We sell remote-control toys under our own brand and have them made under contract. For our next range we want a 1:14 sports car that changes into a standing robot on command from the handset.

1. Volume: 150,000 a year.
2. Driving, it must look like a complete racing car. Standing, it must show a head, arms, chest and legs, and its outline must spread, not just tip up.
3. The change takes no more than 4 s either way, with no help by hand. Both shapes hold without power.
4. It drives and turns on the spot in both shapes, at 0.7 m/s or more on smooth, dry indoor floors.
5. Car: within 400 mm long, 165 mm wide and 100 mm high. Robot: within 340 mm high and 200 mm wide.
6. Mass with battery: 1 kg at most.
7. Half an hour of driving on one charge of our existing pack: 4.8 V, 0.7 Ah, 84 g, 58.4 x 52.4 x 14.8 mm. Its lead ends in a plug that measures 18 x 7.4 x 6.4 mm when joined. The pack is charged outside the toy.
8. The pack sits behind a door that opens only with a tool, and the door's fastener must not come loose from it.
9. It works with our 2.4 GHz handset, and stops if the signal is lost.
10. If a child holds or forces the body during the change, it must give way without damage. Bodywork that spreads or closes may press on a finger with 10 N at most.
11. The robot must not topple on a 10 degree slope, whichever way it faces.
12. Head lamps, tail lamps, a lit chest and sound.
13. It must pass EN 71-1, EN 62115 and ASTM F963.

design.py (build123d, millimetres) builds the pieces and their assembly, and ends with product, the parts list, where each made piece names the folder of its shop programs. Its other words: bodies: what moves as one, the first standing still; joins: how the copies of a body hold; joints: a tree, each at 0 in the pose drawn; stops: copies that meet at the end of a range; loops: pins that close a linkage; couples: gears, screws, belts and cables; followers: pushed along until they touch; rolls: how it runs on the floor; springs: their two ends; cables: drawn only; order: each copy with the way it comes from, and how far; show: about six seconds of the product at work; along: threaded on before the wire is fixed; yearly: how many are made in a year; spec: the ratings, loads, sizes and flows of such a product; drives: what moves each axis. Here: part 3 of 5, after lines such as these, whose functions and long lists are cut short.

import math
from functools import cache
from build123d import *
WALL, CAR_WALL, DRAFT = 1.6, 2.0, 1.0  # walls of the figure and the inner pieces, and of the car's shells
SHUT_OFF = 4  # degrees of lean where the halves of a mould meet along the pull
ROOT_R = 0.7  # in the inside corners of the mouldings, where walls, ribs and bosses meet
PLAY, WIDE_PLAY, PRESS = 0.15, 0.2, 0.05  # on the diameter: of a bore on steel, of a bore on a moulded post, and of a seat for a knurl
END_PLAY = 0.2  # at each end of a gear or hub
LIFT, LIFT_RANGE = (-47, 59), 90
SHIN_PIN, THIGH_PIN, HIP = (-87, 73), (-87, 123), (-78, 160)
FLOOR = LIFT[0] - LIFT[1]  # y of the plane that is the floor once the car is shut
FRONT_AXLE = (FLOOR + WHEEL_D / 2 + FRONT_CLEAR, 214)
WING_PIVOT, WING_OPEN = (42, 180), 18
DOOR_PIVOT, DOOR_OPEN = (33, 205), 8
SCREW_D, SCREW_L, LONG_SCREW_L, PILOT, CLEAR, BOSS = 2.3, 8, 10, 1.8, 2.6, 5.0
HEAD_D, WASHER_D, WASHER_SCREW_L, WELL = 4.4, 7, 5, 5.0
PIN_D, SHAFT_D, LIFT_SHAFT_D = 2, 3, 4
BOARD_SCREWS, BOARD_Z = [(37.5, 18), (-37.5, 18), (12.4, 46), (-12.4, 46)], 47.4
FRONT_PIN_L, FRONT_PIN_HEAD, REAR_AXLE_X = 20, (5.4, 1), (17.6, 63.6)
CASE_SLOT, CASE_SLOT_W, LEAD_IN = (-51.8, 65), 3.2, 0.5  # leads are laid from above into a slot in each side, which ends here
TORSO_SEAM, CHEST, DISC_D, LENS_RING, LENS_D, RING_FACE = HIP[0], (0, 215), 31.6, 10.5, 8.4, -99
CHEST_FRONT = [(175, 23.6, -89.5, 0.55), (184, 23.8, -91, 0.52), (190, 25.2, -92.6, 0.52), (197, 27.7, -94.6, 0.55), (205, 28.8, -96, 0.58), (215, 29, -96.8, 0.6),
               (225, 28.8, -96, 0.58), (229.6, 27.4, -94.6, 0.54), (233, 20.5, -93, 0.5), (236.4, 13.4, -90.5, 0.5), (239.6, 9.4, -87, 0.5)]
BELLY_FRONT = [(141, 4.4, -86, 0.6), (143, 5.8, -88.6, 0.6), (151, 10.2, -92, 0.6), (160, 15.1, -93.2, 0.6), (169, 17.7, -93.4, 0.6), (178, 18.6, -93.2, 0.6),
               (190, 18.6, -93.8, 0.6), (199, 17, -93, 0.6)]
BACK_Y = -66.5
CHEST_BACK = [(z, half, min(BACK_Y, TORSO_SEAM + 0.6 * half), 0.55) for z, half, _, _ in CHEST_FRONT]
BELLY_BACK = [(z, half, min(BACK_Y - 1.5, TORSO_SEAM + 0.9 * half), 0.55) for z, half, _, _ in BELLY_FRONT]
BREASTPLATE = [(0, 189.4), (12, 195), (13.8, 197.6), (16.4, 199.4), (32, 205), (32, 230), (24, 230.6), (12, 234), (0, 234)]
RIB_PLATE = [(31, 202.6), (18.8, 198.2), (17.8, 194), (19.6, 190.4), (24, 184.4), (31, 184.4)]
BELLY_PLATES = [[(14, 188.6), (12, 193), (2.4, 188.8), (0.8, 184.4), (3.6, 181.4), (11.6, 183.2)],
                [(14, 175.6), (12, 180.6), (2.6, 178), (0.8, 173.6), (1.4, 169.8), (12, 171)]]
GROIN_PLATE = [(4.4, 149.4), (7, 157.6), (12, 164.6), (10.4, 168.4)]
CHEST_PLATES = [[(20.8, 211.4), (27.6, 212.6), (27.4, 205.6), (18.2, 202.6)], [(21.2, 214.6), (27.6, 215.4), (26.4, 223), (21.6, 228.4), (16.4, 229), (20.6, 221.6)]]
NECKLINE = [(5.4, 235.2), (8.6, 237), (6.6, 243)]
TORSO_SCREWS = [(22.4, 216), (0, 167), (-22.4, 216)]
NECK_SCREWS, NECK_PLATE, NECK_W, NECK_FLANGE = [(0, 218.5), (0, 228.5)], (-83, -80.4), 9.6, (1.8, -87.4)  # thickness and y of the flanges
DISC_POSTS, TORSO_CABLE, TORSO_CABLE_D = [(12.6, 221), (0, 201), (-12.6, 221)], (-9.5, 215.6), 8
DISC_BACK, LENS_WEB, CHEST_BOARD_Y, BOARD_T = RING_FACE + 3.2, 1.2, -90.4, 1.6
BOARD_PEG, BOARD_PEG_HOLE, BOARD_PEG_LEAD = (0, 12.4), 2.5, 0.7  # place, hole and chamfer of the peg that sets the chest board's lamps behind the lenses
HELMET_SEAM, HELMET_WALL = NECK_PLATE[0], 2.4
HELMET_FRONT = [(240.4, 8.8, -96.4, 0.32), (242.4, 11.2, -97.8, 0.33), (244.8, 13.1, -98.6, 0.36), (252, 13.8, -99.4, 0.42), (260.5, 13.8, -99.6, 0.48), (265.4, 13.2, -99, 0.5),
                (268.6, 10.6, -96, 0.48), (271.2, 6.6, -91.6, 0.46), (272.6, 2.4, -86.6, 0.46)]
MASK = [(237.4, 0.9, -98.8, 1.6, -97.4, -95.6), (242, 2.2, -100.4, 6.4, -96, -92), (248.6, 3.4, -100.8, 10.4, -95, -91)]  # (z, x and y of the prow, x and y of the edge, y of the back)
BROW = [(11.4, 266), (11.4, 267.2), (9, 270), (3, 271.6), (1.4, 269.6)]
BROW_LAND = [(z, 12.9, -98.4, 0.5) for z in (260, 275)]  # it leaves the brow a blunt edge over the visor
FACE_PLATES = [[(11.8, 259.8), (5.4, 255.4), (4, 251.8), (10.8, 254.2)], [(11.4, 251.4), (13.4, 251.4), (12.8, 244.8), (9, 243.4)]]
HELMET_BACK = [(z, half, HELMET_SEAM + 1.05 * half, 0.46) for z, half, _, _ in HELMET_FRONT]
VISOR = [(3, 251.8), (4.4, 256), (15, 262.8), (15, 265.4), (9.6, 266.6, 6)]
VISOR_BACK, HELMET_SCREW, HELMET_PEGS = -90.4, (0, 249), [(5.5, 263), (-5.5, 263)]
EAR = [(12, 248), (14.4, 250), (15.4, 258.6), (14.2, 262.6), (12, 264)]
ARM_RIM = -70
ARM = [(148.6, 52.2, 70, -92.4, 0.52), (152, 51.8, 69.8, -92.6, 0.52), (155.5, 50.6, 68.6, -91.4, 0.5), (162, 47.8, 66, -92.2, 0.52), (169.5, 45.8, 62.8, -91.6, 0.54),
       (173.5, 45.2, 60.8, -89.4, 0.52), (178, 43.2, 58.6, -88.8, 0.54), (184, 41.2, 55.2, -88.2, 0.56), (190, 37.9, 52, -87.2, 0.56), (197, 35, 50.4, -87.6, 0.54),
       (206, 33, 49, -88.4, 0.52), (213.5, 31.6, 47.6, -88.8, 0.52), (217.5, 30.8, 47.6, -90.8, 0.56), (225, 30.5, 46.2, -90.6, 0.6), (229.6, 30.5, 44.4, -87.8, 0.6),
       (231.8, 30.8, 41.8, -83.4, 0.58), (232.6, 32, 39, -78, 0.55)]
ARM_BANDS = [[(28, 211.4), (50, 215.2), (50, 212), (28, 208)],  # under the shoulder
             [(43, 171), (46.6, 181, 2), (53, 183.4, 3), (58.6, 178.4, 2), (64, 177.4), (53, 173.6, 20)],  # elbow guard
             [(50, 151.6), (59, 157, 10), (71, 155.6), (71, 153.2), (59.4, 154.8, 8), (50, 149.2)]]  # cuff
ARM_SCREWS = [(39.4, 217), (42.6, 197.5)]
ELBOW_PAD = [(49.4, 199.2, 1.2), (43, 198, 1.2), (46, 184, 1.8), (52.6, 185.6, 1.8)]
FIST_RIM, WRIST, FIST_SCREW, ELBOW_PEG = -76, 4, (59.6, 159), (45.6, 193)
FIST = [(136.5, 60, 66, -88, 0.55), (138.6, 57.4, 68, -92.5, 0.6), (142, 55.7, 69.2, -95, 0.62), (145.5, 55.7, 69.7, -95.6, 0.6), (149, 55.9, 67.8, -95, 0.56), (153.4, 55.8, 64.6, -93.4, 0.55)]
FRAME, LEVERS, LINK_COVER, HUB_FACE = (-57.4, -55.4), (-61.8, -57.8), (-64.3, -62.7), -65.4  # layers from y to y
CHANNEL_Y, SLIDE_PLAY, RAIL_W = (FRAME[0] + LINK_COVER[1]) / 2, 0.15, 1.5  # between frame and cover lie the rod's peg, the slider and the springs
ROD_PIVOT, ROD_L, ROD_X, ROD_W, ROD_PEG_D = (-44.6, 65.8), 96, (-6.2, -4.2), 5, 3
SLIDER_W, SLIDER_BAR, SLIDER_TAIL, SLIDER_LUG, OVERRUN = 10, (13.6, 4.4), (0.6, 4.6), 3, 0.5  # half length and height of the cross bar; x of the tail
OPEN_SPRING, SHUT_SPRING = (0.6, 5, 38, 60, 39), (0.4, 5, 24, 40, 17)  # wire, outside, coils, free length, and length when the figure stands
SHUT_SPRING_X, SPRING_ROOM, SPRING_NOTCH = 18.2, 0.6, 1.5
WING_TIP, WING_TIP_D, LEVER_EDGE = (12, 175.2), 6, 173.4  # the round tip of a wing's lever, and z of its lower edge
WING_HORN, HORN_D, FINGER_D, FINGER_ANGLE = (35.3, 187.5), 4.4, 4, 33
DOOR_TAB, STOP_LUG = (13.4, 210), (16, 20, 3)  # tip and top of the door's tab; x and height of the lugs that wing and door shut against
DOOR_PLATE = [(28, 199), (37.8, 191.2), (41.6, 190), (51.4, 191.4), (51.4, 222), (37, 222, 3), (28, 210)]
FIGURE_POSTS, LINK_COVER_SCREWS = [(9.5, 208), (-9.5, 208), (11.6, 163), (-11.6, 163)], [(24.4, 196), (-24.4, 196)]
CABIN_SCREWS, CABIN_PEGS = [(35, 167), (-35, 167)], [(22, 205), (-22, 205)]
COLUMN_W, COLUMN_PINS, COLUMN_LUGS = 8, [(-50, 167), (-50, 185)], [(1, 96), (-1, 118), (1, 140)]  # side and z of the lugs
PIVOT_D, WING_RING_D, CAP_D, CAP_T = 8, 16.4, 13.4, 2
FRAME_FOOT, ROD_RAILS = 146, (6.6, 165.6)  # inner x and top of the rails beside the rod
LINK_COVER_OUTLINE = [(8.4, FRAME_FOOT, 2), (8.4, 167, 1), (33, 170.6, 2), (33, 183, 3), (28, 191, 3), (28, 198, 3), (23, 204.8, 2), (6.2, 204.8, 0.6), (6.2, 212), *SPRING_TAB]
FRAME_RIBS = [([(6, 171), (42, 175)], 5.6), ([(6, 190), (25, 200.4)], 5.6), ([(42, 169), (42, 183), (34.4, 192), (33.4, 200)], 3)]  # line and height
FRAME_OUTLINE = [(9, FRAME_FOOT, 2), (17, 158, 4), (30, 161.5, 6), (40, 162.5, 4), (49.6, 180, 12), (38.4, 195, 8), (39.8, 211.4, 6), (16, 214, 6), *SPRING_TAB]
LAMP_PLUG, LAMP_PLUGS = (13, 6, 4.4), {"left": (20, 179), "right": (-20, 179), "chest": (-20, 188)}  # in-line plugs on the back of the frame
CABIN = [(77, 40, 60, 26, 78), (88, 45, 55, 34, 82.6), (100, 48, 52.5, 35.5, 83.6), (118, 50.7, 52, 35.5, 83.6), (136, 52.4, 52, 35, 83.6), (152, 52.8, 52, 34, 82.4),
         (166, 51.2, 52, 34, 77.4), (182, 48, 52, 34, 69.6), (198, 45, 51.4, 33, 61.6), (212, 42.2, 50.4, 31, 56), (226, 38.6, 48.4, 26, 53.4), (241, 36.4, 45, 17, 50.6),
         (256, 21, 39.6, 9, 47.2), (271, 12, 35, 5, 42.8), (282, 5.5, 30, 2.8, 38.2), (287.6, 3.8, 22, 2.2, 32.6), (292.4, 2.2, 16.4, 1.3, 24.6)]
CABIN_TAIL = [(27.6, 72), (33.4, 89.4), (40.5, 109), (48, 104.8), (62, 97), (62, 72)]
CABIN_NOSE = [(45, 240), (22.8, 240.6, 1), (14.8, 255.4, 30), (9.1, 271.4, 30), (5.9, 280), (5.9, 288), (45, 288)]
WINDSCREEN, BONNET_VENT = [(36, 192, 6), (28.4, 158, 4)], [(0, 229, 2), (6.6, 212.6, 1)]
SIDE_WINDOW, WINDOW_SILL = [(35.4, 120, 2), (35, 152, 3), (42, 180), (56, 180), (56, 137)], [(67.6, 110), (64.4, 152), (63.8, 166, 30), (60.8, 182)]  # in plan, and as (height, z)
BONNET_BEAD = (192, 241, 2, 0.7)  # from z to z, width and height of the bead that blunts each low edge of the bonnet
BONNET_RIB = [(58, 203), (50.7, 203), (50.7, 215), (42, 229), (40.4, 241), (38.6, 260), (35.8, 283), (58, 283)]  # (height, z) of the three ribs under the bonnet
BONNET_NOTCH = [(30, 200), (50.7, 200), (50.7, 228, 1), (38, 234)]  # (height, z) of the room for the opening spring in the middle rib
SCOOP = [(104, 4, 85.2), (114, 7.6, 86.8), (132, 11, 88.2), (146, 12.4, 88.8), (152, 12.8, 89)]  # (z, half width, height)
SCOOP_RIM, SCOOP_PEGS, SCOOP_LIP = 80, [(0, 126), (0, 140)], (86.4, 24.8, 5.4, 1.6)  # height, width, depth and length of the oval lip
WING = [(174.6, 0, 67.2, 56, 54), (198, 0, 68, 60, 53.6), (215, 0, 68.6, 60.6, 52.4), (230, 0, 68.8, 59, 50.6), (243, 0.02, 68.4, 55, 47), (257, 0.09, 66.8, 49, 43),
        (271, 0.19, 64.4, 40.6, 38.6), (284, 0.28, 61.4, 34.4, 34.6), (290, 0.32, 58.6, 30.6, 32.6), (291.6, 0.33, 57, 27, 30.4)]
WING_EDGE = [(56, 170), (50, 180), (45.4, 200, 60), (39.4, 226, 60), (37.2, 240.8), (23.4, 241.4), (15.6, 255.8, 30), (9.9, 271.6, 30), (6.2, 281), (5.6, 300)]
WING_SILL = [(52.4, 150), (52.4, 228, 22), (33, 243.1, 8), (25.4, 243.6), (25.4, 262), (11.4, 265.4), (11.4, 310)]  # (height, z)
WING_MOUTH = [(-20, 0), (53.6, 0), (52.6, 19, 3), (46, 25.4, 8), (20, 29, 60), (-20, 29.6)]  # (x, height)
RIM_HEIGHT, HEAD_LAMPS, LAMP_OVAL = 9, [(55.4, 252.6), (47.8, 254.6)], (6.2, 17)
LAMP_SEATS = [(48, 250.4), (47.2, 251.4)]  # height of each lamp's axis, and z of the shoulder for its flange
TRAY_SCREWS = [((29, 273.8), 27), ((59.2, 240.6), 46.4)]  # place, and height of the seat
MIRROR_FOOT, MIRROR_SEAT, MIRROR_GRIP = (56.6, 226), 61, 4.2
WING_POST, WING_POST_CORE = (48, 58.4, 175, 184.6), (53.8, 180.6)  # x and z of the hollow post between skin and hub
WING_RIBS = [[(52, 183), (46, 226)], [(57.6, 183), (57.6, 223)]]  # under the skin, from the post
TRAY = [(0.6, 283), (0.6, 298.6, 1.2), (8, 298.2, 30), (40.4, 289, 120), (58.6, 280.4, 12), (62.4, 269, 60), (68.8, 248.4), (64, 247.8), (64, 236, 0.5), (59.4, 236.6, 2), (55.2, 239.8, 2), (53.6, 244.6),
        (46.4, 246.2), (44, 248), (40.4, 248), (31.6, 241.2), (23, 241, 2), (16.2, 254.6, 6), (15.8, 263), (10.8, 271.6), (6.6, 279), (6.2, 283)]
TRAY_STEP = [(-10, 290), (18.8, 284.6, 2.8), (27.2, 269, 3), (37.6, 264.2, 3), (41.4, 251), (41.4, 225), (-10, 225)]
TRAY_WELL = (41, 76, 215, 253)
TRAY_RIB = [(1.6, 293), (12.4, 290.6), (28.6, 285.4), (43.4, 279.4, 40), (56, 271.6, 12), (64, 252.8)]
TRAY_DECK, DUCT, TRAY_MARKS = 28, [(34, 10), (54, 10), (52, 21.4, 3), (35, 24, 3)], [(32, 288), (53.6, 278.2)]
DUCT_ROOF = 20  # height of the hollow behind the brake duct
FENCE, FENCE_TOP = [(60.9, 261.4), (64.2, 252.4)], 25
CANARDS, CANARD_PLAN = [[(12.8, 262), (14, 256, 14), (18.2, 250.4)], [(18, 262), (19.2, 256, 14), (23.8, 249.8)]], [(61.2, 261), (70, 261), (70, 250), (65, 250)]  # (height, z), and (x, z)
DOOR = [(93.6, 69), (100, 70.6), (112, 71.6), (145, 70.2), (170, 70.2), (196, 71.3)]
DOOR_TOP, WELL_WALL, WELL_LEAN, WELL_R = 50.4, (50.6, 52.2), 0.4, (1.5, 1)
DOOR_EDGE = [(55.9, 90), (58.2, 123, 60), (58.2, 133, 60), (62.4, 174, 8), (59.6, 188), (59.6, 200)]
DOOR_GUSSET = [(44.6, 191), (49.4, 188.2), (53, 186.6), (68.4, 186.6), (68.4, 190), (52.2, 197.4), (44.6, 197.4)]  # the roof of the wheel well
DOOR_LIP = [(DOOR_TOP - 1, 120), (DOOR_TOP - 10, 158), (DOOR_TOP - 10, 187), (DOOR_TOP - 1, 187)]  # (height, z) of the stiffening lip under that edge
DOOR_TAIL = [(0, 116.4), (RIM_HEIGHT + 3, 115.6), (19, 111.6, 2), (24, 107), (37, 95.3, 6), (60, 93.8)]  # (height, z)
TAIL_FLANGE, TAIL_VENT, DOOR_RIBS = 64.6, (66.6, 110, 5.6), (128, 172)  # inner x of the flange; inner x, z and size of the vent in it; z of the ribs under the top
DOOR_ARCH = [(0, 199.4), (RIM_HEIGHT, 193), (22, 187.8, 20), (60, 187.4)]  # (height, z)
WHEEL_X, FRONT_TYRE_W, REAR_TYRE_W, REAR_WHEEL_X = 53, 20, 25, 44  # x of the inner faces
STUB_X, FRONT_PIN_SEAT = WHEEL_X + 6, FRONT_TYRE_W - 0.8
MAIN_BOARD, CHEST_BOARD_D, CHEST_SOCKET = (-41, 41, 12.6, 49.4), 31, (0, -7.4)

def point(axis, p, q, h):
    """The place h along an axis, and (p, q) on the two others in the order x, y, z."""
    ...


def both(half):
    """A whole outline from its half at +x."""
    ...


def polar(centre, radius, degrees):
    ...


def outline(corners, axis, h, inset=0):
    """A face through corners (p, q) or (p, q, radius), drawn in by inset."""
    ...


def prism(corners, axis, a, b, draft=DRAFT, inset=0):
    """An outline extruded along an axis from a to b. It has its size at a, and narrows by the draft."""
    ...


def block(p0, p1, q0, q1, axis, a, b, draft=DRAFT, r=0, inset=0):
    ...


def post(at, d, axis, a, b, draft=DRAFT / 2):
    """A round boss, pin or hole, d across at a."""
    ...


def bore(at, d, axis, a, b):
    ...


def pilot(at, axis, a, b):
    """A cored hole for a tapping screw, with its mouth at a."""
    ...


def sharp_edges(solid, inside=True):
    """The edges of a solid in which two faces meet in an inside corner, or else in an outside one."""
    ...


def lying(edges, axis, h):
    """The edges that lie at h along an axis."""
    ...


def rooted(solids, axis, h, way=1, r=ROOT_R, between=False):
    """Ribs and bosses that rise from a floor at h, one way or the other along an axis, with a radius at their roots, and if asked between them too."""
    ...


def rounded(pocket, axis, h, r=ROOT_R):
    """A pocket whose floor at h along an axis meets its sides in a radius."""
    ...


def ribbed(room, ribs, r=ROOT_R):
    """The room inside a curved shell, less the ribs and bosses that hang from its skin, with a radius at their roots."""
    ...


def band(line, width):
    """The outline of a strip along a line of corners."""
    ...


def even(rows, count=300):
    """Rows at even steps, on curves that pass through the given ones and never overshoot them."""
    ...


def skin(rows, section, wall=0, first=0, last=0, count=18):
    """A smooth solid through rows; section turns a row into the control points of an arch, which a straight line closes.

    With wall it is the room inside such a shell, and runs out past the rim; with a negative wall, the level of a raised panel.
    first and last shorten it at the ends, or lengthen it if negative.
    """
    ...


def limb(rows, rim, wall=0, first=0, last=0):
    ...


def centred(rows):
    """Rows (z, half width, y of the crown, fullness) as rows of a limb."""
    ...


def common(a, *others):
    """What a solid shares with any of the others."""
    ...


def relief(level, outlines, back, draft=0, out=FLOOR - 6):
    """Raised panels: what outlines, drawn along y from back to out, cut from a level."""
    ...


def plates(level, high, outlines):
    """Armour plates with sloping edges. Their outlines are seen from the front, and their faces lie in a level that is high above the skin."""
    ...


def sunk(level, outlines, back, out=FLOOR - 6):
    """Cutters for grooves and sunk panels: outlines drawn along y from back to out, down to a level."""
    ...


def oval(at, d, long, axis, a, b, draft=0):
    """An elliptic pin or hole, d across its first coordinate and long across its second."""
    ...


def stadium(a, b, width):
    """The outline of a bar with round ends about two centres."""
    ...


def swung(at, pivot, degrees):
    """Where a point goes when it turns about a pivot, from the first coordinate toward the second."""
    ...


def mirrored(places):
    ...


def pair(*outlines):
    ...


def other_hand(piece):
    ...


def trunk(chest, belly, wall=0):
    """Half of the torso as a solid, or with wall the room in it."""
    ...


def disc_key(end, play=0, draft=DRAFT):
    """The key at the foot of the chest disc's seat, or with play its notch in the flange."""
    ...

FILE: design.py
def make_torso_front():
    chest, belly = centred(CHEST_FRONT), centred(BELLY_FRONT)
    with BuildPart() as torso:
        add(limb(chest, TORSO_SEAM))
        add(relief(limb(chest, TORSO_SEAM, -0.5), pair(RIB_PLATE), TORSO_SEAM))
        add(limb(belly, TORSO_SEAM))
        add(relief(limb(chest, TORSO_SEAM, -1), [both(BREASTPLATE)], TORSO_SEAM, 0.6))
        add(plates(limb(chest, TORSO_SEAM, -1.7), 0.7, pair(*CHEST_PLATES)))
        add(sunk(limb(chest, TORSO_SEAM, -0.5), pair(band([(12.8, 198.4), (6, 194.6), (0.6, 192)], 0.7)), -83), mode=Mode.SUBTRACT)
        add(plates(limb(belly, TORSO_SEAM, -1.2), 1.2, [*pair(*BELLY_PLATES), both(GROIN_PLATE)]))
        add(sunk(limb(belly, TORSO_SEAM, 0.4), pair(band([(13.8, 185), (15.6, 182), (14, 179.4)], 0.9)), -84), mode=Mode.SUBTRACT)
        add(post(CHEST, 40.6, "y", -88, RING_FACE + 0.9, 3))  # the two rings round the disc
        add(post(CHEST, 36, "y", RING_FACE + 0.9, RING_FACE, 15))
        add(trunk(CHEST_FRONT, BELLY_FRONT, WALL), mode=Mode.SUBTRACT)
        add([post(CHEST, DISC_D + 4.4, "y", -84, RING_FACE + 1.6, DRAFT), bore(CHEST, DISC_D + 0.2, "y", -90, FLOOR)], mode=Mode.SUBTRACT)
        add(disc_key(DISC_BACK - END_PLAY))
        add(common(trunk(CHEST_FRONT, BELLY_FRONT, WALL / 2), *(post(at, BOSS, "y", TORSO_SEAM, -100, -0.5) for at in TORSO_SCREWS)))
        add([pilot(at, "y", TORSO_SEAM, TORSO_SEAM - SCREW_L) for at in TORSO_SCREWS], mode=Mode.SUBTRACT)
        add([prism(both(NECKLINE), "y", TORSO_SEAM + 1, -100, -DRAFT), bore(HIP, SHAFT_D, "x", -20, 20)], mode=Mode.SUBTRACT)
    return torso.part


def make_torso_back():
    """The back carries the neck on two posts and a rib, presses the chest disc home, and stands on the frame on four posts. Its hole passes the chest lamp's plug."""
    floor, (low, high) = TORSO_SEAM + WALL, (z for _, z in NECK_SCREWS)
    with BuildPart() as torso:
        add(trunk(CHEST_BACK, BELLY_BACK))
        add([post(at, BOSS + 0.4, "y", floor + 1, FRAME[0], 0.6) for at in FIGURE_POSTS])
        add(trunk(CHEST_BACK, BELLY_BACK, WALL), mode=Mode.SUBTRACT)
        add(common(trunk(CHEST_BACK, BELLY_BACK, WALL / 2), *(post(at, WELL + 2.6, "y", TORSO_SEAM, -60, -DRAFT) for at in TORSO_SCREWS),
                   *(post(at, BOSS + 0.6, "y", NECK_PLATE[1], -60, -0.5) for at in NECK_SCREWS), block(-0.5, 0.5, low - 8, high, "y", NECK_PLATE[1] + 0.4, -60, -0.5),
                   *(post(at, 3, "y", TORSO_SEAM, -60, -0.5) for at in DISC_POSTS)))
        add([*(post(at, BOSS + 0.6, "y", NECK_PLATE[1], TORSO_SEAM + 1, -0.5) for at in NECK_SCREWS), block(-0.5, 0.5, low - 8, high, "y", NECK_PLATE[1] + 0.4, TORSO_SEAM + 1, -0.5)])
        add([post(at, 3, "y", TORSO_SEAM, CHEST_BOARD_Y + BOARD_T, DRAFT) for at in DISC_POSTS])
        add([post(at, WELL, "y", floor, -60, -DRAFT) for at in TORSO_SCREWS], mode=Mode.SUBTRACT)
        add([bore(at, CLEAR, "y", TORSO_SEAM, floor) for at in TORSO_SCREWS], mode=Mode.SUBTRACT)
        add([pilot(at, "y", FRAME[0], BACK_Y + 0.2) for at in FIGURE_POSTS] + [pilot(at, "y", NECK_PLATE[1], NECK_PLATE[1] + LONG_SCREW_L - 1) for at in NECK_SCREWS], mode=Mode.SUBTRACT)
        add([bore(HIP, SHAFT_D, "x", -20, 20), bore(TORSO_CABLE, TORSO_CABLE_D, "y", -72, -60)], mode=Mode.SUBTRACT)
    return torso.part


def lens_places():
    return [polar(CHEST, LENS_RING, 60 * k) for k in range(6)]


def make_chest_disc():
    """The disc with six lamp holes; its flange lies behind the chest ring, and lens ring and board are screwed to it."""
    face = RING_FACE + 0.5
    with BuildPart() as disc:
        add(post(CHEST, DISC_D, "y", RING_FACE + 1.6, face))
        add(post(CHEST, DISC_D + 3, "y", RING_FACE + 1.6, DISC_BACK))
        add(disc_key(DISC_BACK, PLAY, -DRAFT), mode=Mode.SUBTRACT)
        add(post(CHEST, BOSS, "y", DISC_BACK, CHEST_BOARD_Y))
        add([bore(at, LENS_D + 0.2, "y", face, DISC_BACK) for at in lens_places()], mode=Mode.SUBTRACT)
        add([bore(at, LENS_D + 0.7, "y", face, face + 0.3) for at in lens_places()], mode=Mode.SUBTRACT)
        add(pilot(CHEST, "y", CHEST_BOARD_Y, face + 1.2), mode=Mode.SUBTRACT)
    return disc.part


def make_lens_ring():
    """Six lens cups on a web, with three feet on which the chest board lies, and a peg through it."""
    face, back = RING_FACE + 0.3, DISC_BACK + LENS_WEB
    with BuildPart() as ring:
        add(post(CHEST, DISC_D + 1, "y", back, DISC_BACK))
        add([post(at, LENS_D, "y", DISC_BACK, face) for at in lens_places()])
        add([post(polar(CHEST, 14, 30 + 120 * k), 2.4, "y", back, CHEST_BOARD_Y - 0.15) for k in range(3)])
        add(post((CHEST[0] + BOARD_PEG[0], CHEST[1] + BOARD_PEG[1]), BOARD_PEG_HOLE - 0.1, "y", back, CHEST_BOARD_Y + BOARD_T + BOARD_PEG_LEAD))
        chamfer(ring.edges().sort_by(Axis.Y)[-1], BOARD_PEG_LEAD)
        add([post(at, LENS_D - 2.6, "y", back, face + 1.9) for at in lens_places()], mode=Mode.SUBTRACT)
        add([post(at, 5.6, "y", face, face + 0.7, 50) for at in lens_places()], mode=Mode.SUBTRACT)
        add(bore(CHEST, BOSS + 0.3, "y", DISC_BACK, back), mode=Mode.SUBTRACT)
    return ring.part


def make_neck():
    """A channel from the torso's two posts into the helmet, closed by the throat where it shows."""
    (front, back), (thick, deep), half = NECK_PLATE, NECK_FLANGE, NECK_W / 2
    low, high = NECK_SCREWS[0][1] - 3.4, HELMET_SCREW[1] + 3.8
    throat = centred([(231.2, 5.2, -88, 0.7), (237, 5.2, -88.2, 0.7), (242.6, 5, -88.2, 0.7)])
    with BuildPart() as neck:
        add(block(-half, half, low, high, "y", back, deep, r=1))
        add(block(thick - half, half - thick, low - 1, high + 1, "y", front, deep - 1, -DRAFT), mode=Mode.SUBTRACT)
        add(limb(throat, back))
        add(block(thick - half, half - thick, 233, 240.8, "y", back + 1, deep + 1.2), mode=Mode.SUBTRACT)
        add([bore(at, CLEAR, "y", front, back) for at in (*NECK_SCREWS, HELMET_SCREW)], mode=Mode.SUBTRACT)
    return neck.part


def skull(rows, wall=0):
    return limb(centred(rows), HELMET_SEAM, wall, -1 if wall > 0 else 0, 1.4 * max(wall, 0))

def make_helmet_front():
    with BuildPart() as helmet:
        add(skull(HELMET_FRONT))
        add(Solid.make_loft([outline(both([(prow, tip), (edge, side), (edge + 0.1, back)]), "z", z).outer_wire() for z, prow, tip, edge, side, back in MASK], ruled=True))
        add(relief(face_level(-0.6), pair(*FACE_PLATES), HELMET_SEAM, 0.6))
        add(relief(skull(HELMET_FRONT, -0.7), [both(BROW)], HELMET_SEAM, 0.6) & skull(BROW_LAND))
        add([prism(ear, "y", HELMET_SEAM, HELMET_SEAM - 5.5, 6) for ear in pair(EAR)])
        add(sunk(face_level(1.1), [both(VISOR)], VISOR_BACK), mode=Mode.SUBTRACT)
        add(sunk(face_level(0.8), [band([(-9.2, 252), (-4.6, 249.9, 12), (4.6, 249.9, 12), (9.2, 252)], 1.7)], -88), mode=Mode.SUBTRACT)  # mouth
        add(skull(HELMET_FRONT, HELMET_WALL), mode=Mode.SUBTRACT)
        add(common(skull(HELMET_FRONT, 1.6), post(HELMET_SCREW, BOSS, "y", HELMET_SEAM, FLOOR, -0.5), *(post(at, 4.2, "y", HELMET_SEAM, FLOOR, -0.5) for at in HELMET_PEGS)))
        add([pilot(HELMET_SCREW, "y", HELMET_SEAM, HELMET_SEAM - SCREW_L), *(post(at, 2.14, "y", HELMET_SEAM, HELMET_SEAM - 5, 0.6) for at in HELMET_PEGS)], mode=Mode.SUBTRACT)
    return helmet.part


def make_helmet_back():
    seat = NECK_PLATE[1]
    with BuildPart() as helmet:
        add(skull(HELMET_BACK))
        add([prism(ear, "y", HELMET_SEAM, HELMET_SEAM + 4, 6) for ear in pair(EAR)])
        add([skull(HELMET_BACK, HELMET_WALL), block(-NECK_W / 2 - 0.7, NECK_W / 2 + 0.7, 236, 243, "y", HELMET_SEAM - 1, seat + 0.2)], mode=Mode.SUBTRACT)
        add(common(skull(HELMET_BACK, 1), post(HELMET_SCREW, WELL + 2.6, "y", seat, -60, -DRAFT), *(post(at, 3.4, "y", HELMET_SEAM, -60, -0.5) for at in HELMET_PEGS)))
        add([post(at, 2, "y", HELMET_SEAM, HELMET_SEAM - 3) for at in HELMET_PEGS])
        add([post(HELMET_SCREW, WELL, "y", seat + WALL, -60, -DRAFT), bore(HELMET_SCREW, CLEAR, "y", seat, seat + WALL)], mode=Mode.SUBTRACT)
    return helmet.part


def face_level(depth):
    return limb(centred(HELMET_FRONT), HELMET_SEAM, depth, 0, 3)


def make_visor():
    with BuildPart() as visor:
        add(face_level(-0.4) & prism(both(VISOR), "y", VISOR_BACK - 0.1, FLOOR, 0, 0.1))
        add(face_level(1.05), mode=Mode.SUBTRACT)
    return visor.part


@cache
def make_left_arm():
    """The arm is one shell, screwed to the door by two posts; the fist sits in a notch at the cuff."""
    with BuildPart() as arm:
        add(limb(ARM, ARM_RIM))
        add(relief(limb(ARM, ARM_RIM, -0.6, 0, 4), ARM_BANDS, ARM_RIM, 0.6))
        add(sunk(limb(ARM, ARM_RIM, 0.4, 0, 4), [band([(28, 220), (37, 222.4, 20), (49, 222.6)], 0.7), band([(43, 168.6), (53, 171.6, 20), (66, 175.4)], 0.7)], -78), mode=Mode.SUBTRACT)
        add(limb(ARM, ARM_RIM, WALL, -1, 2.4), mode=Mode.SUBTRACT)
        inside = limb(ARM, ARM_RIM, WALL / 2, -1, 1.2)
        add(common(inside, *(post(at, BOSS + 1.2, "y", ARM_RIM, -100, -0.5) for at in ARM_SCREWS), post(FIST_SCREW, BOSS, "y", FIST_RIM - WRIST, -100, -0.5)))
        add(common(inside, *(block(x - 14, x + 14, z - 0.5, z + 0.5, "y", ARM_RIM - 0.4, -100, -0.5) for x, z in ARM_SCREWS)))  # ribs from the posts to both walls
        add([post(at, BOSS + 1.2, "y", ARM_RIM, LEVERS[0], DRAFT) for at in ARM_SCREWS])
        add([*(pilot(at, "y", LEVERS[0], LEVERS[0] - SCREW_L) for at in ARM_SCREWS), pilot(FIST_SCREW, "y", FIST_RIM, FIST_RIM - LONG_SCREW_L - 1)], mode=Mode.SUBTRACT)
        add(prism([(55.6, 140), (55.6, 153.6), (64.8, 153.6), (68, 149.2), (70.4, 145), (71, 140)], "y", FIST_RIM + 0.2, -100, -0.5), mode=Mode.SUBTRACT)
        add(bore(ELBOW_PEG, 2.1, "y", -84, -100), mode=Mode.SUBTRACT)
    return arm.part


@cache
def make_left_elbow_pad():
    with BuildPart() as pad:
        add(relief(limb(ARM, ARM_RIM, -1.8, 0, 4), [ELBOW_PAD], -83))
        add(limb(ARM, ARM_RIM, -0.05), mode=Mode.SUBTRACT)
        add(common(limb(ARM, ARM_RIM, -0.8, 0, 4), bore(ELBOW_PEG, 2, "y", -85, -100)))
    return pad.part


@cache
def make_left_fist():
    with BuildPart() as fist:
        add(limb(FIST, FIST_RIM))
        add(sunk(limb(FIST, FIST_RIM, 0.9, 2, 1), [[(64.2, 149.4, 0.5), (65.8, 145, 1), (63.8, 142.8, 1), (61, 145.2, 1.5)]], -86), mode=Mode.SUBTRACT)  # inside the thumb
        add(sunk(limb(FIST, FIST_RIM, 0.5, 0.6), [band([(62.6, 151.4), (59.8, 146, 5), (60.2, 139.4)], 0.7)], -86), mode=Mode.SUBTRACT)
        add(limb(FIST, FIST_RIM, 2, 2.6, WALL), mode=Mode.SUBTRACT)
        add(prism([(56.6, 152), (62.6, 152), (62.6, 162, 2.9), (56.6, 162, 2.9)], "y", FIST_RIM, FIST_RIM - WRIST))  # wrist tab
        add(bore(FIST_SCREW, CLEAR, "y", FIST_RIM, FIST_RIM - WRIST), mode=Mode.SUBTRACT)
    return fist.part


def make_right_arm():
    return other_hand(make_left_arm())


def make_right_elbow_pad():
    return other_hand(make_left_elbow_pad())


def make_right_fist():
    return other_hand(make_left_fist())


def rod_peg():
    """(y, z) of the peg at the top of the rod, which runs between frame and link cover."""
    y, z = ROD_PIVOT
    return CHANNEL_Y, z + math.sqrt(ROD_L ** 2 - (CHANNEL_Y - y) ** 2)


def wing_open(at, way=1):
    return swung(at, WING_PIVOT, -way * WING_OPEN)


def door_open(at, way=1):
    return swung(at, DOOR_PIVOT, way * DOOR_OPEN)


def lever_faces():
    """z of the lower and the upper face of a wing's lever, and of the lower face of a door's tab, when the figure stands."""
    z = wing_open(WING_TIP)[1]
    return z - WING_TIP_D / 2, z + WING_TIP_D / 2, z + WING_TIP_D / 2 + SHUT_SPRING[-1] - 2 * SPRING_NOTCH


def spring_seat():
    """z of the top of the frame's lug, in the slider's window."""
    return lever_faces()[0] + OVERRUN + SLIDER_LUG


def spring_notch():
    """The room for a shutting spring in lever and tab, as they stand open."""
    half, (_, low, high) = SHUT_SPRING[1] / 2 + SPRING_ROOM, lever_faces()
    return [(SHUT_SPRING_X + x, z) for x, z in ((-half, low - SPRING_NOTCH), (half, low - SPRING_NOTCH), (half, high + SPRING_NOTCH), (-half, high + SPRING_NOTCH))]


def door_finger():
    """The centre of the door's finger, which lies on the wing's horn."""
    return door_open(polar(wing_open(WING_HORN), (HORN_D + FINGER_D) / 2, FINGER_ANGLE), -1)


def plug_pocket(at, gain):
    long, wide, _ = LAMP_PLUG
    return at[0] - long / 2 - gain, at[0] + long / 2 + gain, at[1] - wide / 2 - gain, at[1] + wide / 2 + gain


def make_frame():
    """The plate on the column that carries torso, cabin, doors and wings. The rails of the shutting springs are also the stops for a wing or door that is pulled open."""
    (front, back), top, (_, low, high) = FRAME, LINK_COVER[1], lever_faces()
    pivots, seat, tip = mirrored([WING_PIVOT, DOOR_PIVOT]), LEVERS[1] + END_PLAY / 2, HUB_FACE - END_PLAY / 2
    (x0, x1, lug), room = STOP_LUG, SHUT_SPRING[1] / 2 + SPRING_ROOM
    rails = [(ROD_RAILS[0], FRAME_FOOT + 1, ROD_RAILS[1]), (SLIDER_W / 2 + SLIDE_PLAY, spring_seat(), high + 2), *((SHUT_SPRING_X + x, low + 0.5, high - 0.4) for x in (room, -room - RAIL_W))]
    guides = [prism(c, "y", front, top, 0.55) for x, z0, z1 in rails for c in pair([(x, z0), (x + RAIL_W, z0), (x + RAIL_W, z1), (x, z1)])]
    stops = [prism(c, "y", front, LEVERS[0], 0.55) for z in (LEVER_EDGE - lug, DOOR_TAB[1]) for c in pair([(x0, z), (x1, z), (x1, z + lug), (x0, z + lug)])]
    spring_lug = block(-OPEN_SPRING[1] / 2 - 0.15, OPEN_SPRING[1] / 2 + 0.15, spring_seat() - SLIDER_LUG, spring_seat(), "y", front, top, 0.55)
    cheeks = [block(x, x + 2.4, 162, 191, "y", back, -45.5, 0.5) for x in (COLUMN_W / 2 + 0.1, -COLUMN_W / 2 - 2.5)]  # for the column
    ribs = [prism(rib, "y", back, back + deep, 0.55) for line, deep in FRAME_RIBS for rib in pair(band(line, 2))]
    with BuildPart() as frame:
        add(prism(both(FRAME_OUTLINE), "y", back, front))
        add(common(prism(both(FRAME_OUTLINE), "y", back, seat, DRAFT, 0.1), *(post(at, d, "y", front, seat) for pivot, d in ((WING_PIVOT, WING_RING_D), (DOOR_PIVOT, CAP_D)) for at in mirrored([pivot]))))
        add(rooted([post(at, PIVOT_D, "y", seat, tip) for at in pivots], "y", seat, -1, LEAD_IN))
        add(rooted([*(post(at, BOSS, "y", front, top) for at in LINK_COVER_SCREWS), *guides, *stops, spring_lug], "y", front, -1, front - LEVERS[1]))  # these radii stay under levers and slider
        add([*cheeks, rooted([*cheeks, *ribs], "y", back) & prism(both(FRAME_OUTLINE), "y", back, back + 8, 0, 0.05)])
        add([block(*plug_pocket(at, 1.3), "y", back, back + 1, 0) - block(*plug_pocket(at, 0.1), "y", back, back + 1, 0) for at in LAMP_PLUGS.values()])
        add([pilot(at, "y", tip, front) for at in pivots] + [pilot(at, "y", top, back) for at in LINK_COVER_SCREWS], mode=Mode.SUBTRACT)
        add([bore(at, CLEAR, "y", front, back) for at in FIGURE_POSTS + CABIN_SCREWS + CABIN_PEGS], mode=Mode.SUBTRACT)
        add(block(-ROD_RAILS[0] + 0.05, ROD_X[1] + 0.3, FRAME_FOOT - 2, rod_peg()[1] + 1, "y", front - 0.5, back, 0), mode=Mode.SUBTRACT)
        add([bore(at, SHAFT_D - PRESS, "x", -8, 8) for at in COLUMN_PINS], mode=Mode.SUBTRACT)
    return frame.part


def make_link_cover():
    """It lies on the frame's rails, and keeps rod, slider and springs in them and fingers out."""
    front, back = LINK_COVER
    with BuildPart() as cover:
        add(prism(both(LINK_COVER_OUTLINE), "y", back, front))
        add([bore(at, CLEAR, "y", front, back) for at in LINK_COVER_SCREWS], mode=Mode.SUBTRACT)
    return cover.part


def make_slider():
    """Drawn where it stands when the figure is up: a window for its spring, a cross bar under the wings' levers, and a tail that hooks under the rod's peg."""
    front, back = LINK_COVER[1] + SLIDE_PLAY, FRAME[0] - SLIDE_PLAY
    (reach, high), (inner, outer), half, window = SLIDER_BAR, SLIDER_TAIL, SLIDER_W / 2, OPEN_SPRING[1] / 2 + 0.3
    bar, toe, roof = lever_faces()[0], rod_peg()[1] - ROD_W / 2, spring_seat() + OPEN_SPRING[-1]
    with BuildPart() as slider:
        add(block(-half, half, bar - 1, roof + 3, "y", back, front, 0.55, 0.8))
        add(block(-reach, reach, bar - high, bar, "y", back, front, 0.55, 0.6))
        add(prism([(outer, bar - 1), (inner, bar - 1), (inner, toe), (ROD_X[1] + 0.3, toe), (ROD_X[1] + 0.3, toe - 3.4, 1), (outer, toe - 3.4, 2)], "y", back, front, 0.55))
        add(block(-window, window, bar, roof, "y", back, front, -0.55), mode=Mode.SUBTRACT)
    return slider.part


def make_push_rod():
    """It only pulls, with 13 N at most: its peg holds the slider down against the opening spring."""
    thick = ROD_X[1] - ROD_X[0]
    tip = SLIDER_TAIL[0] - 0.3 - ROD_X[0]
    with BuildPart() as rod:
        add([post((0, 0), 7, "z", 0, thick), post((ROD_L, 0), ROD_W, "z", 0, tip, 0), block(0, ROD_L, 0.1 - ROD_W / 2, ROD_W / 2 - 0.1, "z", 0, thick)])
        add([bore((0, 0), ROD_PEG_D + WIDE_PLAY, "z", 0, thick), post((ROD_L, 0), 1.8, "z", 0, tip - 1.6, 0.6)], mode=Mode.SUBTRACT)
    return rod.part


def coil(spring):
    wire, outer, _, _, fitted = spring
    with BuildPart() as tube:
        add(bore((0, 0), outer, "z", 0, fitted))
        Hole(outer / 2 - wire)
    return tube.part


def make_opening_spring():
    return coil(OPEN_SPRING)


def make_shutting_spring():
    return coil(SHUT_SPRING)


def make_pivot_cap():
    with BuildPart() as cap:
        add(post((0, 0), CAP_D, "z", 0, CAP_T))
        Hole(CLEAR / 2)
    return cap.part


def pivot_bore(at):
    """The bore of a wing's or door's hub, with a lead-in."""
    return [post(at, PIVOT_D + WIDE_PLAY, "y", LEVERS[1], HUB_FACE, 0.55), post(at, PIVOT_D + WIDE_PLAY + 2 * LEAD_IN, "y", LEVERS[1], LEVERS[1] - LEAD_IN - 0.1, 45)]


def upright(profile):
    """A side view (height, z) of the shut car, as (y, z)."""
    return [(FLOOR + c[0], *c[1:]) for c in profile]


def cabin_section(z, half, rim, shoulder, roof):
    side = [(half, rim), (half - 0.3 * (half - shoulder), rim + 0.42 * (roof - rim)), (shoulder, roof - 0.04 * (roof - rim)), (0.62 * shoulder, roof), (0, roof + 0.2)]
    return [Vector(x, FLOOR + h, z) for x, h in both(side)]


def cabin_body(wall=0):
    return skin(CABIN, cabin_section, wall, -1 if wall > 0 else 0, 10 if wall else 0, 36)


def bonnet_bead(side):
    start, end, wide, high = BONNET_BEAD
    section = [(0.15, 0.25), (0.15, 0.25 - high), (0.15 - wide, 0.25 - high), (0.15 - wide, 0.25)]
    return Solid.make_loft([outline([(side * (half + x), FLOOR + rim + h) for x, h in section], "z", z).outer_wire() for z, half, rim, *_ in even(CABIN, 100) if start < z < end + 2])


def make_cabin():
    """Roof, windows, the middle of the bonnet and the nose in one."""
    with BuildPart() as cabin:
        add(cabin_body())
        add(sunk(cabin_body(0.4), [[*both(WINDSCREEN), (0, 217, 50)]], FLOOR + 54, 0), mode=Mode.SUBTRACT)
        add(sunk(cabin_body(0.4), pair(SIDE_WINDOW), FLOOR + 54, 0) & prism(upright([*WINDOW_SILL, (95, 182), (95, 110)]), "x", -60, 60, 0), mode=Mode.SUBTRACT)
        add(relief(cabin_body(-0.9), [band([(-3, 207.6), (-22, 194), (-34, 186)], 1.4)], FLOOR + 54, out=0))  # wiper
        add(relief(cabin_body(-0.4), [both(BONNET_VENT)], FLOOR + 50, out=0))
        add(prism(both(BONNET_VENT), "y", FLOOR + 50, 0, 0, 1) - cabin_body(0.8), mode=Mode.SUBTRACT)
        add(cabin_body(CAR_WALL), mode=Mode.SUBTRACT)
        add([bonnet_bead(side) for side in (1, -1)])
        add([prism(c, "y", FLOOR, 0, 0) for c in pair(CABIN_TAIL, CABIN_NOSE)], mode=Mode.SUBTRACT)
        inside = cabin_body(CAR_WALL / 2)
        add(common(inside, *(post(at, BOSS, "y", FLOOR + 54, 0, -0.5) for at in CABIN_SCREWS), *(post(at, 4, "y", FLOOR + 53, 0, -0.5) for at in CABIN_PEGS)))
        add([post(at, BOSS, "y", FLOOR + 54, FRAME[1], DRAFT) for at in CABIN_SCREWS] + [post(at, 4, "y", FLOOR + 53, FRAME[1], DRAFT) for at in CABIN_PEGS])
        add([post(at, CLEAR - 0.2, "y", FRAME[1], FRAME[0] + 0.2) for at in CABIN_PEGS])
        add(common(inside, block(-8, 8, COLUMN_LUGS[1][1] - 0.7, COLUMN_LUGS[1][1] + 0.7, "y", LIFT[0] + 7.7, 0, -0.5)))  # it bears on a lug of the column
        ribs = [block(x - 0.6, x + 0.6, 204, end, "y", FLOOR + 34, FLOOR + 60, -0.5) & prism(upright(BONNET_RIB), "x", -10, 10, 0) for x, end in mirrored([(0, 282), (6.4, 270)])]
        add(common(inside + prism(upright([(30, 204), (54, 204), (44.6, 256), (30, 256)]), "x", -8, 8, 0), *ribs))
        add(prism(upright(BONNET_NOTCH), "x", -2, 2, 0), mode=Mode.SUBTRACT)
        add([pilot(at, "y", FRAME[1], FRAME[1] + SCREW_L) for at in CABIN_SCREWS] + [bore(at, 2.6, "y", FLOOR + 75, 0) for at in SCOOP_PEGS], mode=Mode.SUBTRACT)
    return cabin.part


def scoop_body(wall=0):
    return limb(centred([(z, half, FLOOR + high, 0.85) for z, half, high in SCOOP]), FLOOR + SCOOP_RIM, wall, 10 * bool(wall), wall)


def scoop_lip(inset, z0, z1):
    high, wide, deep, _ = SCOOP_LIP
    seat = Plane((0, FLOOR + high, z0))
    return Solid.extrude(Face(Wire([Edge.make_ellipse(wide / 2 - 1.6 * inset, deep / 2 - inset, seat)])), (0, 0, z1 - z0))


def make_roof_scoop():
    mouth = SCOOP[-1][0]
    with BuildPart() as scoop:
        add([scoop_body(), scoop_lip(0, mouth - 0.3, mouth + SCOOP_LIP[3])])
        add([scoop_body(1.3), scoop_lip(1.1, mouth - 2, mouth + 3)], mode=Mode.SUBTRACT)
        add(cabin_body(-0.05), mode=Mode.SUBTRACT)
        add(common(scoop_body(0.6), *(bore(at, 2.5, "y", FLOOR + 81, 0) for at in SCOOP_PEGS)))
    return scoop.part


def wing_section(z, sweep, flank, crown, valley):
    side = [(flank, RIM_HEIGHT), (flank - 0.8, 0.62 * crown), (flank - 1.6, crown - 1.5), (flank - 10, crown + 0.8), (flank - 21, crown), (flank - 27, valley + 0.6), (flank - 36, valley),
            (10, valley), (-8, valley), (-14, valley - 6), (-15, RIM_HEIGHT)]
    return [Vector(x, FLOOR + h, z - sweep * (x - 4) - 0.03 * (h - RIM_HEIGHT) * sweep / WING[-1][1]) for x, h in side]


def wing_body(wall=0):
    return skin(WING, wing_section, wall, -1 if wall > 0 else 0, 1.3 * max(wall, 0), 24)


def wing_cuts(gain=0):
    """Wheel arch with the sill, and the mouth over the splitter."""
    return [prism(upright([*WING_SILL, (-20, 310), (-20, WING_SILL[0][1])]), "x", 52.5, 100, 0, -gain), prism([(x, FLOOR + h, *r) for x, h, *r in WING_MOUTH], "z", 262, 320, 0, -gain)]


def wing_gap():
    """What a wing leaves to the cabin."""
    return prism([(WING_EDGE[0][0], 140), *WING_EDGE, (-30, 300), (-30, 140)], "y", FLOOR - 5, 0, -0.6, 0.5)


def wing_flank(gain=0):
    """Under the rear half of that edge the wing's side widens toward the hub: the post leans so, and the parting of the mould with it."""
    return prism([(WING_EDGE[0][0], 140), *WING_EDGE[:5], (90, WING_EDGE[4][1]), (90, 140)], "y", FLOOR + WING[0][3], LEVERS[0], -SHUT_OFF, 0.2 + gain)


@cache
def make_left_front_wing():
    """A front wing with the hub that it turns on, the lever that turns it, and the horn that opens the door."""
    (front, back), top = LEVERS, lever_faces()[1]
    lever = [(WING_TIP[0], LEVER_EDGE), (WING_PIVOT[0], LEVER_EDGE), *(wing_open((at, top), -1) for at in (WING_PIVOT[0], wing_open(WING_TIP)[0]))]
    ribs = [*(post(at, BOSS, "y", FLOOR + seat, -40, -0.5) for at, seat in TRAY_SCREWS), *(prism(stadium(*rib, 1.2), "y", FLOOR + WING_SILL[0][0] + 0.1, -40, -0.5) for rib in WING_RIBS)]
    with BuildPart() as wing:
        add(wing_body())
        add(oval(MIRROR_FOOT, 14, 9.6, "y", FLOOR + 52, FLOOR + MIRROR_SEAT, 5))
        add(ribbed(wing_body(WALL), ribs, 0.5), mode=Mode.SUBTRACT)  # less than ROOT_R, so that the painted skin doesn't sink
        add(wing_cuts(), mode=Mode.SUBTRACT)
        add(common(wing_body(WALL / 2), block(*WING_POST, "y", front, -40, -0.5), post(MIRROR_FOOT, 7.4, "y", FLOOR + MIRROR_SEAT - MIRROR_GRIP, -40, -0.5)))
        add(wing_gap() - (wing_flank() & block(*WING_POST, "y", front, FLOOR + WING[0][4], -0.5)), mode=Mode.SUBTRACT)
        add([post(WING_PIVOT, WING_RING_D, "y", back, HUB_FACE - CAP_T), block(WING_PIVOT[0], WING_POST[1] + 0.05, WING_POST[2] - 0.05, WING_POST[3] + 0.05, "y", back, HUB_FACE, 0.6)])
        add([prism(lever, "y", back, front, 0.55), post(WING_TIP, WING_TIP_D, "y", back, front, 0.55), post(WING_HORN, HORN_D, "y", back, HUB_FACE, 0.55)])
        add(prism([wing_open(c, -1) for c in spring_notch()], "y", back, front, -0.55), mode=Mode.SUBTRACT)
        add([*pivot_bore(WING_PIVOT), bore(WING_PIVOT, CAP_D + 0.4, "y", HUB_FACE - CAP_T, HUB_FACE), post(WING_POST_CORE, 4.4, "y", HUB_FACE, FLOOR + 54, DRAFT),
             post(WING_HORN, 1.6, "y", HUB_FACE, front, DRAFT)], mode=Mode.SUBTRACT)
        add([pilot(at, "y", FLOOR + seat, FLOOR + seat + 7) for at, seat in TRAY_SCREWS], mode=Mode.SUBTRACT)
        add([*(oval(at, *LAMP_OVAL, "y", FLOOR + 30, 0) for at in HEAD_LAMPS), block(*(MIRROR_FOOT[0] + s * 1.6 for s in (-1, 1)), *(MIRROR_FOOT[1] + s * 1.1 for s in (-1, 1)), "y", FLOOR + 50, FLOOR + 62, 0)], mode=Mode.SUBTRACT)
    return wing.part


def lamp_seats():
    """(x, y) of each head lamp, which looks straight ahead, and z of its shoulder."""
    return [((x, FLOOR + high), z) for (x, _), (high, z) in zip(HEAD_LAMPS, LAMP_SEATS)]


def lamp_holes(back=12):
    return [bore(at, 3.1, "z", z, z + 7) + bore(at, 4, "z", z, z - back) for at, z in lamp_seats()]


@cache
def make_left_lamp_bed():
    """Two oval lamp beds on a web that lies against the inside of the wing; the dome of a lamp stands out of each."""
    (x0, z0), (x1, z1) = HEAD_LAMPS
    with BuildPart() as lamp:
        add(common(wing_body(-0.4), *(oval(at, LAMP_OVAL[0] - 0.05, LAMP_OVAL[1] - 0.05, "y", FLOOR + 36, FLOOR + 60, 0.6) for at in HEAD_LAMPS)))
        add(wing_body(WALL + 0.05) & block(x1 - 4, x0 + 1, z0 - 5, z1 + 4, "y", FLOOR + 30, FLOOR + 60, 0.6, 2))
        add(wing_body(WALL + 1.3), mode=Mode.SUBTRACT)
        add(lamp_holes(), mode=Mode.SUBTRACT)
    return lamp.part


@cache
def make_left_mirror():
    """A soft piece, drawn about the middle of its foot with the stalk along +y; its barb snaps through the wing."""
    with BuildPart() as glass:
        with BuildSketch(Plane.YZ.offset(3.6)):
            with Locations((10.4, 0)):
                Ellipse(1.2, 1)
        for x, high, deep in ((6, 2.5, 1.9), (9, 2.7, 2.1), (12, 1.9, 1.5), (13.8, 0.6, 0.5)):
            with BuildSketch(Plane.YZ.offset(x)):
                with Locations((10.6, 0)):
                    Ellipse(high, deep)
        loft()
        add([prism([(-3, 0), (3, 0), (2.6, 1.2), (1.2, 1.6), (7, 9.4), (4.8, 10.6), (-1.6, 1.6), (-2.6, 1.2)], "z", -1.2, 1.2, 0),
             prism(both([(2.6, -2.8, 3), (6.2, -1, 0.6), (6.2, 1, 0.6), (2.6, 2.8, 3)]), "y", 0, 0.9, 0),
             prism(both([(1.5, 0), (1.5, -MIRROR_GRIP - 0.05), (2.2, -MIRROR_GRIP - 0.05), (1.2, -MIRROR_GRIP - 2.6)]), "z", -1, 1, 0)])
    return glass.part


def tray_body(wall=0):
    """Splitter, intake wall and wheel well as one solid, or with wall the level under its top."""
    base, deck, tab = FLOOR + RIM_HEIGHT, FLOOR + TRAY_DECK - wall, FLOOR + TRAY_SCREWS[1][1] - wall
    steps = [(prism(TRAY_STEP, "y", base, deck, 6, wall - WALL), deck),
             *((block(TRAY_WELL[0] - more, *TRAY_WELL[1:], "y", base, top, 10, 0, wall - WALL), top) for more, top in ((0, tab), (11, deck)))]
    raised = [rounded(step, "y", top) if wall == WALL else step if wall else rooted([step], "y", base + WALL) for step, top in steps]
    return block(-20, 90, 205, 310, "y", base - 5, base + WALL - wall, 0).fuse(*raised)


def tray_notches(gain=0):
    """Room for the tip of the nose, and for the flank of the wing."""
    return [prism([(x, FLOOR + h) for x, h in ((-9, 17.4), (3.9, 17.4), (6.4, 29), (-9, 29))], "z", 276, 294, 0, -gain), block(63.9, 80, 230, 252, "y", FLOOR + 24.8, FLOOR + 70, -SHUT_OFF, 0, -gain)]


@cache
def make_left_undertray():
    base = FLOOR + RIM_HEIGHT
    (sunk_screw, seat), (_, tab) = TRAY_SCREWS
    duct = prism([(x, FLOOR + h, *r) for x, h, *r in DUCT], "z", 257, 272, 0) & block(30, 60, 257, 272, "y", base, 0)
    with BuildPart() as tray:
        add(tray_body())
        add([rooted([solid], "y", base + WALL) for solid in (post(sunk_screw, WELL + 3, "y", base + 1, FLOOR + seat, DRAFT), duct, prism(band(FENCE, 1.6), "y", base + 1, FLOOR + FENCE_TOP, 0.5))])  # screw well, brake duct and side fence
        add(common(prism(CANARD_PLAN, "y", base, 0, 0), *(prism(band(upright(line), 1.3), "x", 58, 70, 0.6) for line in CANARDS)))
        add([tray_body(WALL), rounded(duct_hollow(), "y", FLOOR + DUCT_ROOF)], mode=Mode.SUBTRACT)
        add(prism(TRAY, "y", base - 5, FLOOR + tab + 1, 0.6, -0.05), mode=Mode.INTERSECT)
        add([*tray_notches(), *(post(at, 3, "y", base, base + 0.25, 0) for at in TRAY_MARKS)], mode=Mode.SUBTRACT)
        add([prism(band(TRAY_RIB, 1.2), "y", base, base - 1.4), *(prism(band(line, 1), "y", base, base - 1) for line in ([(29.4, 285), (28.8, 281.6)], [(57.4, 268), (53, 266)]))])
        add([post(sunk_screw, WELL, "y", base - 2, FLOOR + seat - WALL), duct_core(), *(bore(at, CLEAR, "y", FLOOR + h - WALL - 0.1, FLOOR + h) for at, h in TRAY_SCREWS)], mode=Mode.SUBTRACT)
    return tray.part


def duct_hollow(wall=0):
    return block(33, 51, 258.7, 266, "y", FLOOR + RIM_HEIGHT - 1, FLOOR + DUCT_ROOF + wall, 2, 1.2, -wall)


def duct_core(out=274):
    return rounded(prism([(36.4, FLOOR + RIM_HEIGHT + WALL), (52.2, FLOOR + RIM_HEIGHT + WALL), (50.6, FLOOR + 20.2, 1.5), (37.2, FLOOR + 22.2, 1.5)], "z", 267.6, out, 0), "z", 267.6)


def door_section(z, flank):
    side = [(flank, RIM_HEIGHT), (flank - 0.4, 28), (flank - 1, DOOR_TOP - 7), (flank - 3.5, DOOR_TOP), (60, DOOR_TOP), (52, DOOR_TOP), (44, DOOR_TOP), (42, 40), (41, RIM_HEIGHT)]
    return [Vector(x, FLOOR + h, z) for x, h in side]


def door_body(wall=0):
    return skin(DOOR, door_section, wall, -1 if wall > 0 else 0, -1 if wall > 0 else 0, 10)


def door_tail(gain=0):
    return prism(upright([*DOOR_TAIL, (60, 80), (0, 80)]), "x", 30, 100, 0, -gain)


def door_vent(gain=0):
    x, z, size = TAIL_VENT
    return door_tail(0.6 + gain) & prism(stadium((x + size / 2, z), (80, z), size), "y", FLOOR, FLOOR + DOOR_TOP, 0)


def door_arch(gain=0):
    return prism(upright([*DOOR_ARCH, (60, 240), (0, 240)]), "x", 30, 100, -0.6, 0.4 - gain)


def well_coves(gusset, roof):
    """The radii between the wall, the back and the roof of a front wheel's well."""
    (front, back), base, wall = LEVERS, FLOOR + RIM_HEIGHT, WELL_WALL[1]
    well = ((door_arch() & prism([(wall - WELL_LEAN, back), (wall, base), (70, base), (70, back)], "z", 180, 200, 0)) - roof).solid()
    room = well.fillet(WELL_R[0], well.edges().filter_by(Axis.Z).sort_by_distance((wall, front, 195))[:1])
    mouth = [edge for axis, h in (("x", 70), ("y", base), ("z", 200)) for edge in lying(room.edges(), axis, h)]
    room = room.fillet(WELL_R[1], [edge for edge in sharp_edges(room, False) if edge not in mouth])
    return (well - room) & (gusset + prism(DOOR_GUSSET, "y", front + 0.6, base, -DRAFT))

def front_pin_seat():
    """A blind hole with a lead-in; the pin is pressed down to its floor."""
    return [bore(FRONT_AXLE, SHAFT_D - PRESS, "x", WHEEL_X + FRONT_PIN_SEAT - FRONT_PIN_L, STUB_X), post(FRONT_AXLE, SHAFT_D + 2 * LEAD_IN, "x", STUB_X, STUB_X - LEAD_IN - 0.1, 45)]


@cache
def make_left_door():
    """Door and sill, the wheel well with the stub for the front wheel, and the plate that turns on the frame, with its finger and its tab for the spring."""
    (front, back), (tip, tab), arm_screws = LEVERS, DOOR_TAB, [door_open(at, -1) for at in ARM_SCREWS]
    base, top, opening = FLOOR + RIM_HEIGHT, FLOOR + DOOR_TOP, [*DOOR_EDGE, (30, 200), (30, 90)]
    gusset = prism(DOOR_GUSSET, "y", front + 0.6, back - 0.05)
    roof = prism([(40, front), (WELL_WALL[0] + 0.5, front + 0.6), (70, front + 1.6), (70, 0), (40, 0)], "z", 180, 210, 0)
    with BuildPart() as door:
        add(door_body())
        add(prism([(69, 116), (73.4, 116), (72.2, 150), (72, 188), (69, 188)], "y", base, base + 2.4, 8))  # sill
        add(door_body(CAR_WALL), mode=Mode.SUBTRACT)
        add(prism(opening, "y", top, base, 0.6, -1.8) & prism(upright(DOOR_LIP), "x", 50, 68, 0))
        add(common(door_body(CAR_WALL / 2), door_tail(WALL + 0.2) & block(TAIL_FLANGE, 80, 90, 120, "y", base, top, 0),
                   *(prism([(63.4, top - 1), (70.4, top - 14), (70.4, top - 1)], "z", z - 0.6, z + 0.6, 0) for z in DOOR_RIBS)))
        add([prism(opening, "y", top + 1, base - 1, -0.6), door_tail(), door_vent()], mode=Mode.SUBTRACT)
        add(door_arch(1.8) & block(WELL_WALL[0] + 0.5, 80, 180, 200, "y", base, FLOOR + DOOR_TOP - 1.2, -0.6) & door_body(CAR_WALL / 2))  # the back of the wheel well
        add(door_arch(), mode=Mode.SUBTRACT)
        add(prism([(WELL_WALL[0] - WELL_LEAN, back), (WELL_WALL[1] - WELL_LEAN, back), (WELL_WALL[1], base), (WELL_WALL[0], base)], "z", 180, 230, 0) & block(40, 60, 187.2, 223.4, "y", back, base, 0.6))
        add([prism(DOOR_PLATE, "y", back, front, 0.55), post(DOOR_PIVOT, CAP_D, "y", back, HUB_FACE), post(door_finger(), FINGER_D, "y", back, front, 0.55)])
        add(prism([*(door_open((x, lever_faces()[2]), -1) for x in (tip, DOOR_PIVOT[0])), (DOOR_PIVOT[0], tab), (tip + 0.6, tab)], "y", back, front, 0.55))
        add(gusset & roof)
        add(well_coves(gusset, roof))
        add(post(FRONT_AXLE, 6.6, "x", WELL_WALL[0] + 0.6, STUB_X))
        fillet(door.edges().filter_by(GeomType.ELLIPSE).sort_by_distance(point("x", *FRONT_AXLE, WELL_WALL[1]))[0], ROOT_R)
        add([*pivot_bore(DOOR_PIVOT), prism([door_open(c, -1) for c in spring_notch()], "y", back, front, -0.55)], mode=Mode.SUBTRACT)
        add([hole for at in arm_screws for hole in (bore(at, CLEAR, "y", front, back), post(at, WELL, "y", front + CAR_WALL, back, -DRAFT))], mode=Mode.SUBTRACT)
        add(front_pin_seat(), mode=Mode.SUBTRACT)
    return door.part


def make_right_front_wing():
    return other_hand(make_left_front_wing())


def make_right_lamp_bed():
    return other_hand(make_left_lamp_bed())


def make_right_mirror():
    return other_hand(make_left_mirror())


def make_right_undertray():
    return other_hand(make_left_undertray())


def make_right_door():
    return other_hand(make_left_door())


def make_main_board():
    x0, x1, y0, y1 = MAIN_BOARD
    with BuildPart() as board:
        add(block(x0, x1, y0, y1, "z", 0, BOARD_T, 0, 2))
        with Locations(*BOARD_SCREWS):
            Hole(2.7 / 2)
    return board.part


def make_chest_board():
    with BuildPart() as board:
        add(bore((0, 0), CHEST_BOARD_D, "z", 0, BOARD_T))
        Hole(2.7 / 2)
        with Locations(BOARD_PEG):
            Hole(BOARD_PEG_HOLE / 2)
    return board.part


def tapping_screw(length, head_d, head_h, washer=0):
    """A cross-recessed screw with a pointed shank, and with washer, a collar under its head."""
    r = SCREW_D / 2
    with BuildPart() as screw:
        with BuildSketch(Plane.XZ):
            collar = [(washer / 2, 0), (washer / 2, 0.6), (head_d / 2, 0.6)] if washer else [(head_d / 2, 0)]
            Polygon((0, -length), (0.2 * r, -length), (r, 0.8 * SCREW_D - length), (r, 0), *collar, (head_d / 2, 0.58 * head_h), (0.33 * head_d, head_h), (0, head_h), align=None)
        revolve(axis=Axis.Z)
        with Locations((0, 0, head_h)):
            Box(2.4, 0.5, 2, mode=Mode.SUBTRACT)
            Box(0.5, 2.4, 2, mode=Mode.SUBTRACT)
    return screw.part


def make_screw():
    return tapping_screw(SCREW_L, HEAD_D, 1.9)
